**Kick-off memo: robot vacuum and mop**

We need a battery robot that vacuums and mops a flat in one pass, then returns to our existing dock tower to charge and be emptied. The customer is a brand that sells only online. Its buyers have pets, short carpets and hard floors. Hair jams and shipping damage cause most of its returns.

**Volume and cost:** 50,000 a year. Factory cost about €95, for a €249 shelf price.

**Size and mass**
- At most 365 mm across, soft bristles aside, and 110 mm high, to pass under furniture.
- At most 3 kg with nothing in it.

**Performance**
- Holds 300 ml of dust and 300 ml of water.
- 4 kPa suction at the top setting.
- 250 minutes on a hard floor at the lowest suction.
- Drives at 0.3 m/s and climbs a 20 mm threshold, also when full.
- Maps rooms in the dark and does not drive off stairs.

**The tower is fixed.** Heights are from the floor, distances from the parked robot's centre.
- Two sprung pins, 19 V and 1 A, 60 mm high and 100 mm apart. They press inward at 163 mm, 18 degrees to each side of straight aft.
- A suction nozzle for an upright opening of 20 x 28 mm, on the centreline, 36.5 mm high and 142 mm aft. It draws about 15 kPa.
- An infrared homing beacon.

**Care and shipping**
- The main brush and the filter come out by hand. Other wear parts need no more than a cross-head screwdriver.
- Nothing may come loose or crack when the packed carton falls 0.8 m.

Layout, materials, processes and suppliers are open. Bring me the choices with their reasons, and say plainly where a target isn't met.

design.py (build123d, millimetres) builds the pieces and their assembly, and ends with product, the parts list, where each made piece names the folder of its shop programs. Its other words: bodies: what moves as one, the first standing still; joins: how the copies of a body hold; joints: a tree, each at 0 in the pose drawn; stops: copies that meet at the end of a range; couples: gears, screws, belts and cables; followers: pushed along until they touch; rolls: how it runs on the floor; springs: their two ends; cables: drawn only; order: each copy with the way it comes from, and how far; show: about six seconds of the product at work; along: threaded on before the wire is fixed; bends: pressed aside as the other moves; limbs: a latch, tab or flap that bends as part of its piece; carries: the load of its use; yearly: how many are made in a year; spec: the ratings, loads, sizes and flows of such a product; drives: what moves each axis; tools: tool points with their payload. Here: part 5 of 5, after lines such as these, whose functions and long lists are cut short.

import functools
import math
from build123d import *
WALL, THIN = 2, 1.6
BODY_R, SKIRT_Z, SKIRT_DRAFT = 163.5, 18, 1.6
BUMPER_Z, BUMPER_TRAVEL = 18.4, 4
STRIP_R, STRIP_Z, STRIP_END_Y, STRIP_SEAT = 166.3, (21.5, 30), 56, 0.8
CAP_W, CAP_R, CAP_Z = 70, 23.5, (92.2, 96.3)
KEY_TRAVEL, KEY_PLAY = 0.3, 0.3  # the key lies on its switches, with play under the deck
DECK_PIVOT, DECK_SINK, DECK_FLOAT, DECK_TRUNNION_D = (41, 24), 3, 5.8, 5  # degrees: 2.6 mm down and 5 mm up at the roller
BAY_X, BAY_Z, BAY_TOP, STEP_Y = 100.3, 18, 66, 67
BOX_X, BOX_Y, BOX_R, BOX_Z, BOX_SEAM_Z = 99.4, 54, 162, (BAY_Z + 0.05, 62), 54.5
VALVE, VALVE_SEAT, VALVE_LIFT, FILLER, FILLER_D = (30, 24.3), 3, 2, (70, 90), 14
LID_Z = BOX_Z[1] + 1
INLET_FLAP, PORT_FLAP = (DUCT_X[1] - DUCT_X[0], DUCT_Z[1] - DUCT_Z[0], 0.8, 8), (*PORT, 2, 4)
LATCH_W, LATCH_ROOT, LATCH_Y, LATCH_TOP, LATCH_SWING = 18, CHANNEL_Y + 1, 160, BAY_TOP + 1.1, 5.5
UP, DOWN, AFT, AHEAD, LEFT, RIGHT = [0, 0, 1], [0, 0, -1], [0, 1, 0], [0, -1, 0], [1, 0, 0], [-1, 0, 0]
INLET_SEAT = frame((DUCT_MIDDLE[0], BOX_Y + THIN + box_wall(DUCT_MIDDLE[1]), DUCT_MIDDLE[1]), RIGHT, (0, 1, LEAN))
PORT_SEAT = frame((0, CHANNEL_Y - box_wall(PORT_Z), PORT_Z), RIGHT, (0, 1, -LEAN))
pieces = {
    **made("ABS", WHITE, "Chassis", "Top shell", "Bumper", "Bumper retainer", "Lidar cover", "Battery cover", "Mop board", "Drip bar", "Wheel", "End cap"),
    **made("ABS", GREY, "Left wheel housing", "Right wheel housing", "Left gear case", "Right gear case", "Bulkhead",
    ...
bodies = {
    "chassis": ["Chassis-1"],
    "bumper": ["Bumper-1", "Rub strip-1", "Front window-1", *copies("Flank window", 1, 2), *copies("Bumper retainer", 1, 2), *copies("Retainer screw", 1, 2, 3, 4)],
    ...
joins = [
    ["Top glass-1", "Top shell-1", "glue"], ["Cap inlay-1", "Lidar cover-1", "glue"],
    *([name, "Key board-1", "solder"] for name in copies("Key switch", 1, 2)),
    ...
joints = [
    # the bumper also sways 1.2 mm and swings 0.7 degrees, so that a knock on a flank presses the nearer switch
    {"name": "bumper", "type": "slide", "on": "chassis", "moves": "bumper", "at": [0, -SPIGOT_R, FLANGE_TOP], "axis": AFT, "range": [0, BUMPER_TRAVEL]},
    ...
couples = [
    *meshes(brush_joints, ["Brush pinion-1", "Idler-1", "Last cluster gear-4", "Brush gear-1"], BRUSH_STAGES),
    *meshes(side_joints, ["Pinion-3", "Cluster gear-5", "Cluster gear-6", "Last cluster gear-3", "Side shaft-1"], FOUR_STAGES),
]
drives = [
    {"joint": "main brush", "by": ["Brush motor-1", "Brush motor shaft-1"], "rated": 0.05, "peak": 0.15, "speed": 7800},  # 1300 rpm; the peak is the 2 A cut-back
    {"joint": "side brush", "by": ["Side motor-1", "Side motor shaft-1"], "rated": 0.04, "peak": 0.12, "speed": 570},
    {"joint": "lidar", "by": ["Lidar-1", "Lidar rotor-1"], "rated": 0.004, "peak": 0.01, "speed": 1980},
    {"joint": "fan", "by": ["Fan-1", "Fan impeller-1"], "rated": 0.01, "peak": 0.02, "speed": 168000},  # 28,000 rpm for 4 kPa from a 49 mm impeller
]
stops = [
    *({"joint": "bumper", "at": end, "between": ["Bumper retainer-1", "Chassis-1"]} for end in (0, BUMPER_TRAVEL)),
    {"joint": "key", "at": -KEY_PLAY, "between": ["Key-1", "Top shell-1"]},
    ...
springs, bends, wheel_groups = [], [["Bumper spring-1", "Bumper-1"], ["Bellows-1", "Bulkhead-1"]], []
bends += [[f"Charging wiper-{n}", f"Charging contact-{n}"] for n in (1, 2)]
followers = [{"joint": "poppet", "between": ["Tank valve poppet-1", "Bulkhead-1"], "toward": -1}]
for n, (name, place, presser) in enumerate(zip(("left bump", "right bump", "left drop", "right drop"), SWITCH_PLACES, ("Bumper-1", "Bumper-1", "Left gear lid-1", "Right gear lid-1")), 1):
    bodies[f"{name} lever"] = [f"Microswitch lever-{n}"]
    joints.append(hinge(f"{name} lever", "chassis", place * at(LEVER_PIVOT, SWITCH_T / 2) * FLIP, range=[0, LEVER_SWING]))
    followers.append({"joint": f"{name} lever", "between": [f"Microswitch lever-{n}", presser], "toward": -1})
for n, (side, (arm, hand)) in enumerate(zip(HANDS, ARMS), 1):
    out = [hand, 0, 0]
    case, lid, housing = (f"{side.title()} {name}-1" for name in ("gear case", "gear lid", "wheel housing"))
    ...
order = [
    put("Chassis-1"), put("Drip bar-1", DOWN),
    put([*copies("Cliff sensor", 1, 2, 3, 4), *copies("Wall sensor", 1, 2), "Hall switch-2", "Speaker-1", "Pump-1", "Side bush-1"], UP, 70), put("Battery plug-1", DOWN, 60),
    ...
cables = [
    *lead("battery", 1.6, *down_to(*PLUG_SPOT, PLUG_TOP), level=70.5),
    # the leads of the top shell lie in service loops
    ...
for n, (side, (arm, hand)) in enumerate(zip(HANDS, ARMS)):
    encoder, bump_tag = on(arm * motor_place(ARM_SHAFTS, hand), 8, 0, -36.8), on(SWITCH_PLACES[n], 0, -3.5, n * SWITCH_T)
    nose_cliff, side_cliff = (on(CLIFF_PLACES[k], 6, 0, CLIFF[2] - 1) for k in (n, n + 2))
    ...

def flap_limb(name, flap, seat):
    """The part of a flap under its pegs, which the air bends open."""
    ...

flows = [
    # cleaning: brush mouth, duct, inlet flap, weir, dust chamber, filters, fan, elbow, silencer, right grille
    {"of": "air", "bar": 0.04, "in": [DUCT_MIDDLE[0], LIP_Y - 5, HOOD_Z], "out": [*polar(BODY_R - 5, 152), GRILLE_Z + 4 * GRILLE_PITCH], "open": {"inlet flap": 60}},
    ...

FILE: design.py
product = {
    "name": "Robot vacuum and mop with lidar",
    "yearly": 50000,
    "pieces": pieces,
    "bodies": bodies,
    "joins": joins,
    "joints": joints,
    "couples": couples,
    "drives": drives,
    "stops": stops,
    "springs": springs,
    "bends": bends,
    "followers": followers,
    "limbs": [{"name": "box latch", "of": "Box lid-1", "box": [[-LATCH_W / 2 - 0.5, LATCH_ROOT + 1, LID_Z - 12], [LATCH_W / 2 + 0.5, BOX_R + 1, LATCH_TOP + 1]],
               "at": [0, LATCH_ROOT + 1, LID_Z + THIN / 2], "axis": RIGHT, "range": [0, LATCH_SWING]},
              flap_limb("inlet flap", INLET_FLAP, INLET_SEAT), flap_limb("port flap", PORT_FLAP, PORT_SEAT)],
    "rolls": {"along": AHEAD, "wheels": [["left wheel", "Tyre-1"], ["right wheel", "Tyre-2"], ["caster roller", "Caster roller-1"]]},
    "tools": [{"on": "Box-1", "at": [FILLER[0] / 2, 100, BAY_Z], "payload_kg": 0.4}],
    "carries": [{"on": ["Box-1"], "newtons": 4}],  # a full tank and a full dust chamber
    "cables": cables,
    "order": order,
    "show": [
        {"move": {"key": KEY_TRAVEL, "lidar": 180}, "seconds": 0.5},
        {"move": {"key": 0, "roll": 300, "lidar": 1260, "side brush": -720, "main brush": 1800, "fan": 3600}, "seconds": 2.5, "steady": True},
        {"move": {"bumper": BUMPER_TRAVEL, "brush deck": DECK_FLOAT, "lidar": 1440, "side brush": -840, "main brush": 2160, "fan": 4320}, "seconds": 0.5, "steady": True},
        {"move": {"bumper": 0, "brush deck": 0, "caster swivel": 180, "roll": 100, "lidar": 2160, "side brush": -1320, "main brush": 3600, "fan": 7200}, "seconds": 1.7, "steady": True},
        {"move": {"box latch": LATCH_SWING}, "seconds": 0.3},
        {"move": {"box": 90}, "seconds": 1},
    ],
    # At 4 kPa, with every drive at its rated load, it takes 71 W and runs 1.2 h.
    "spec": {"size": [2 * BODY_R, BODY_R + STRIP_R, CAP_Z[1]], "grams": 2700, "volts": 14.4, "watts": 17, "run_hours": 5.1, "flows": flows},
}
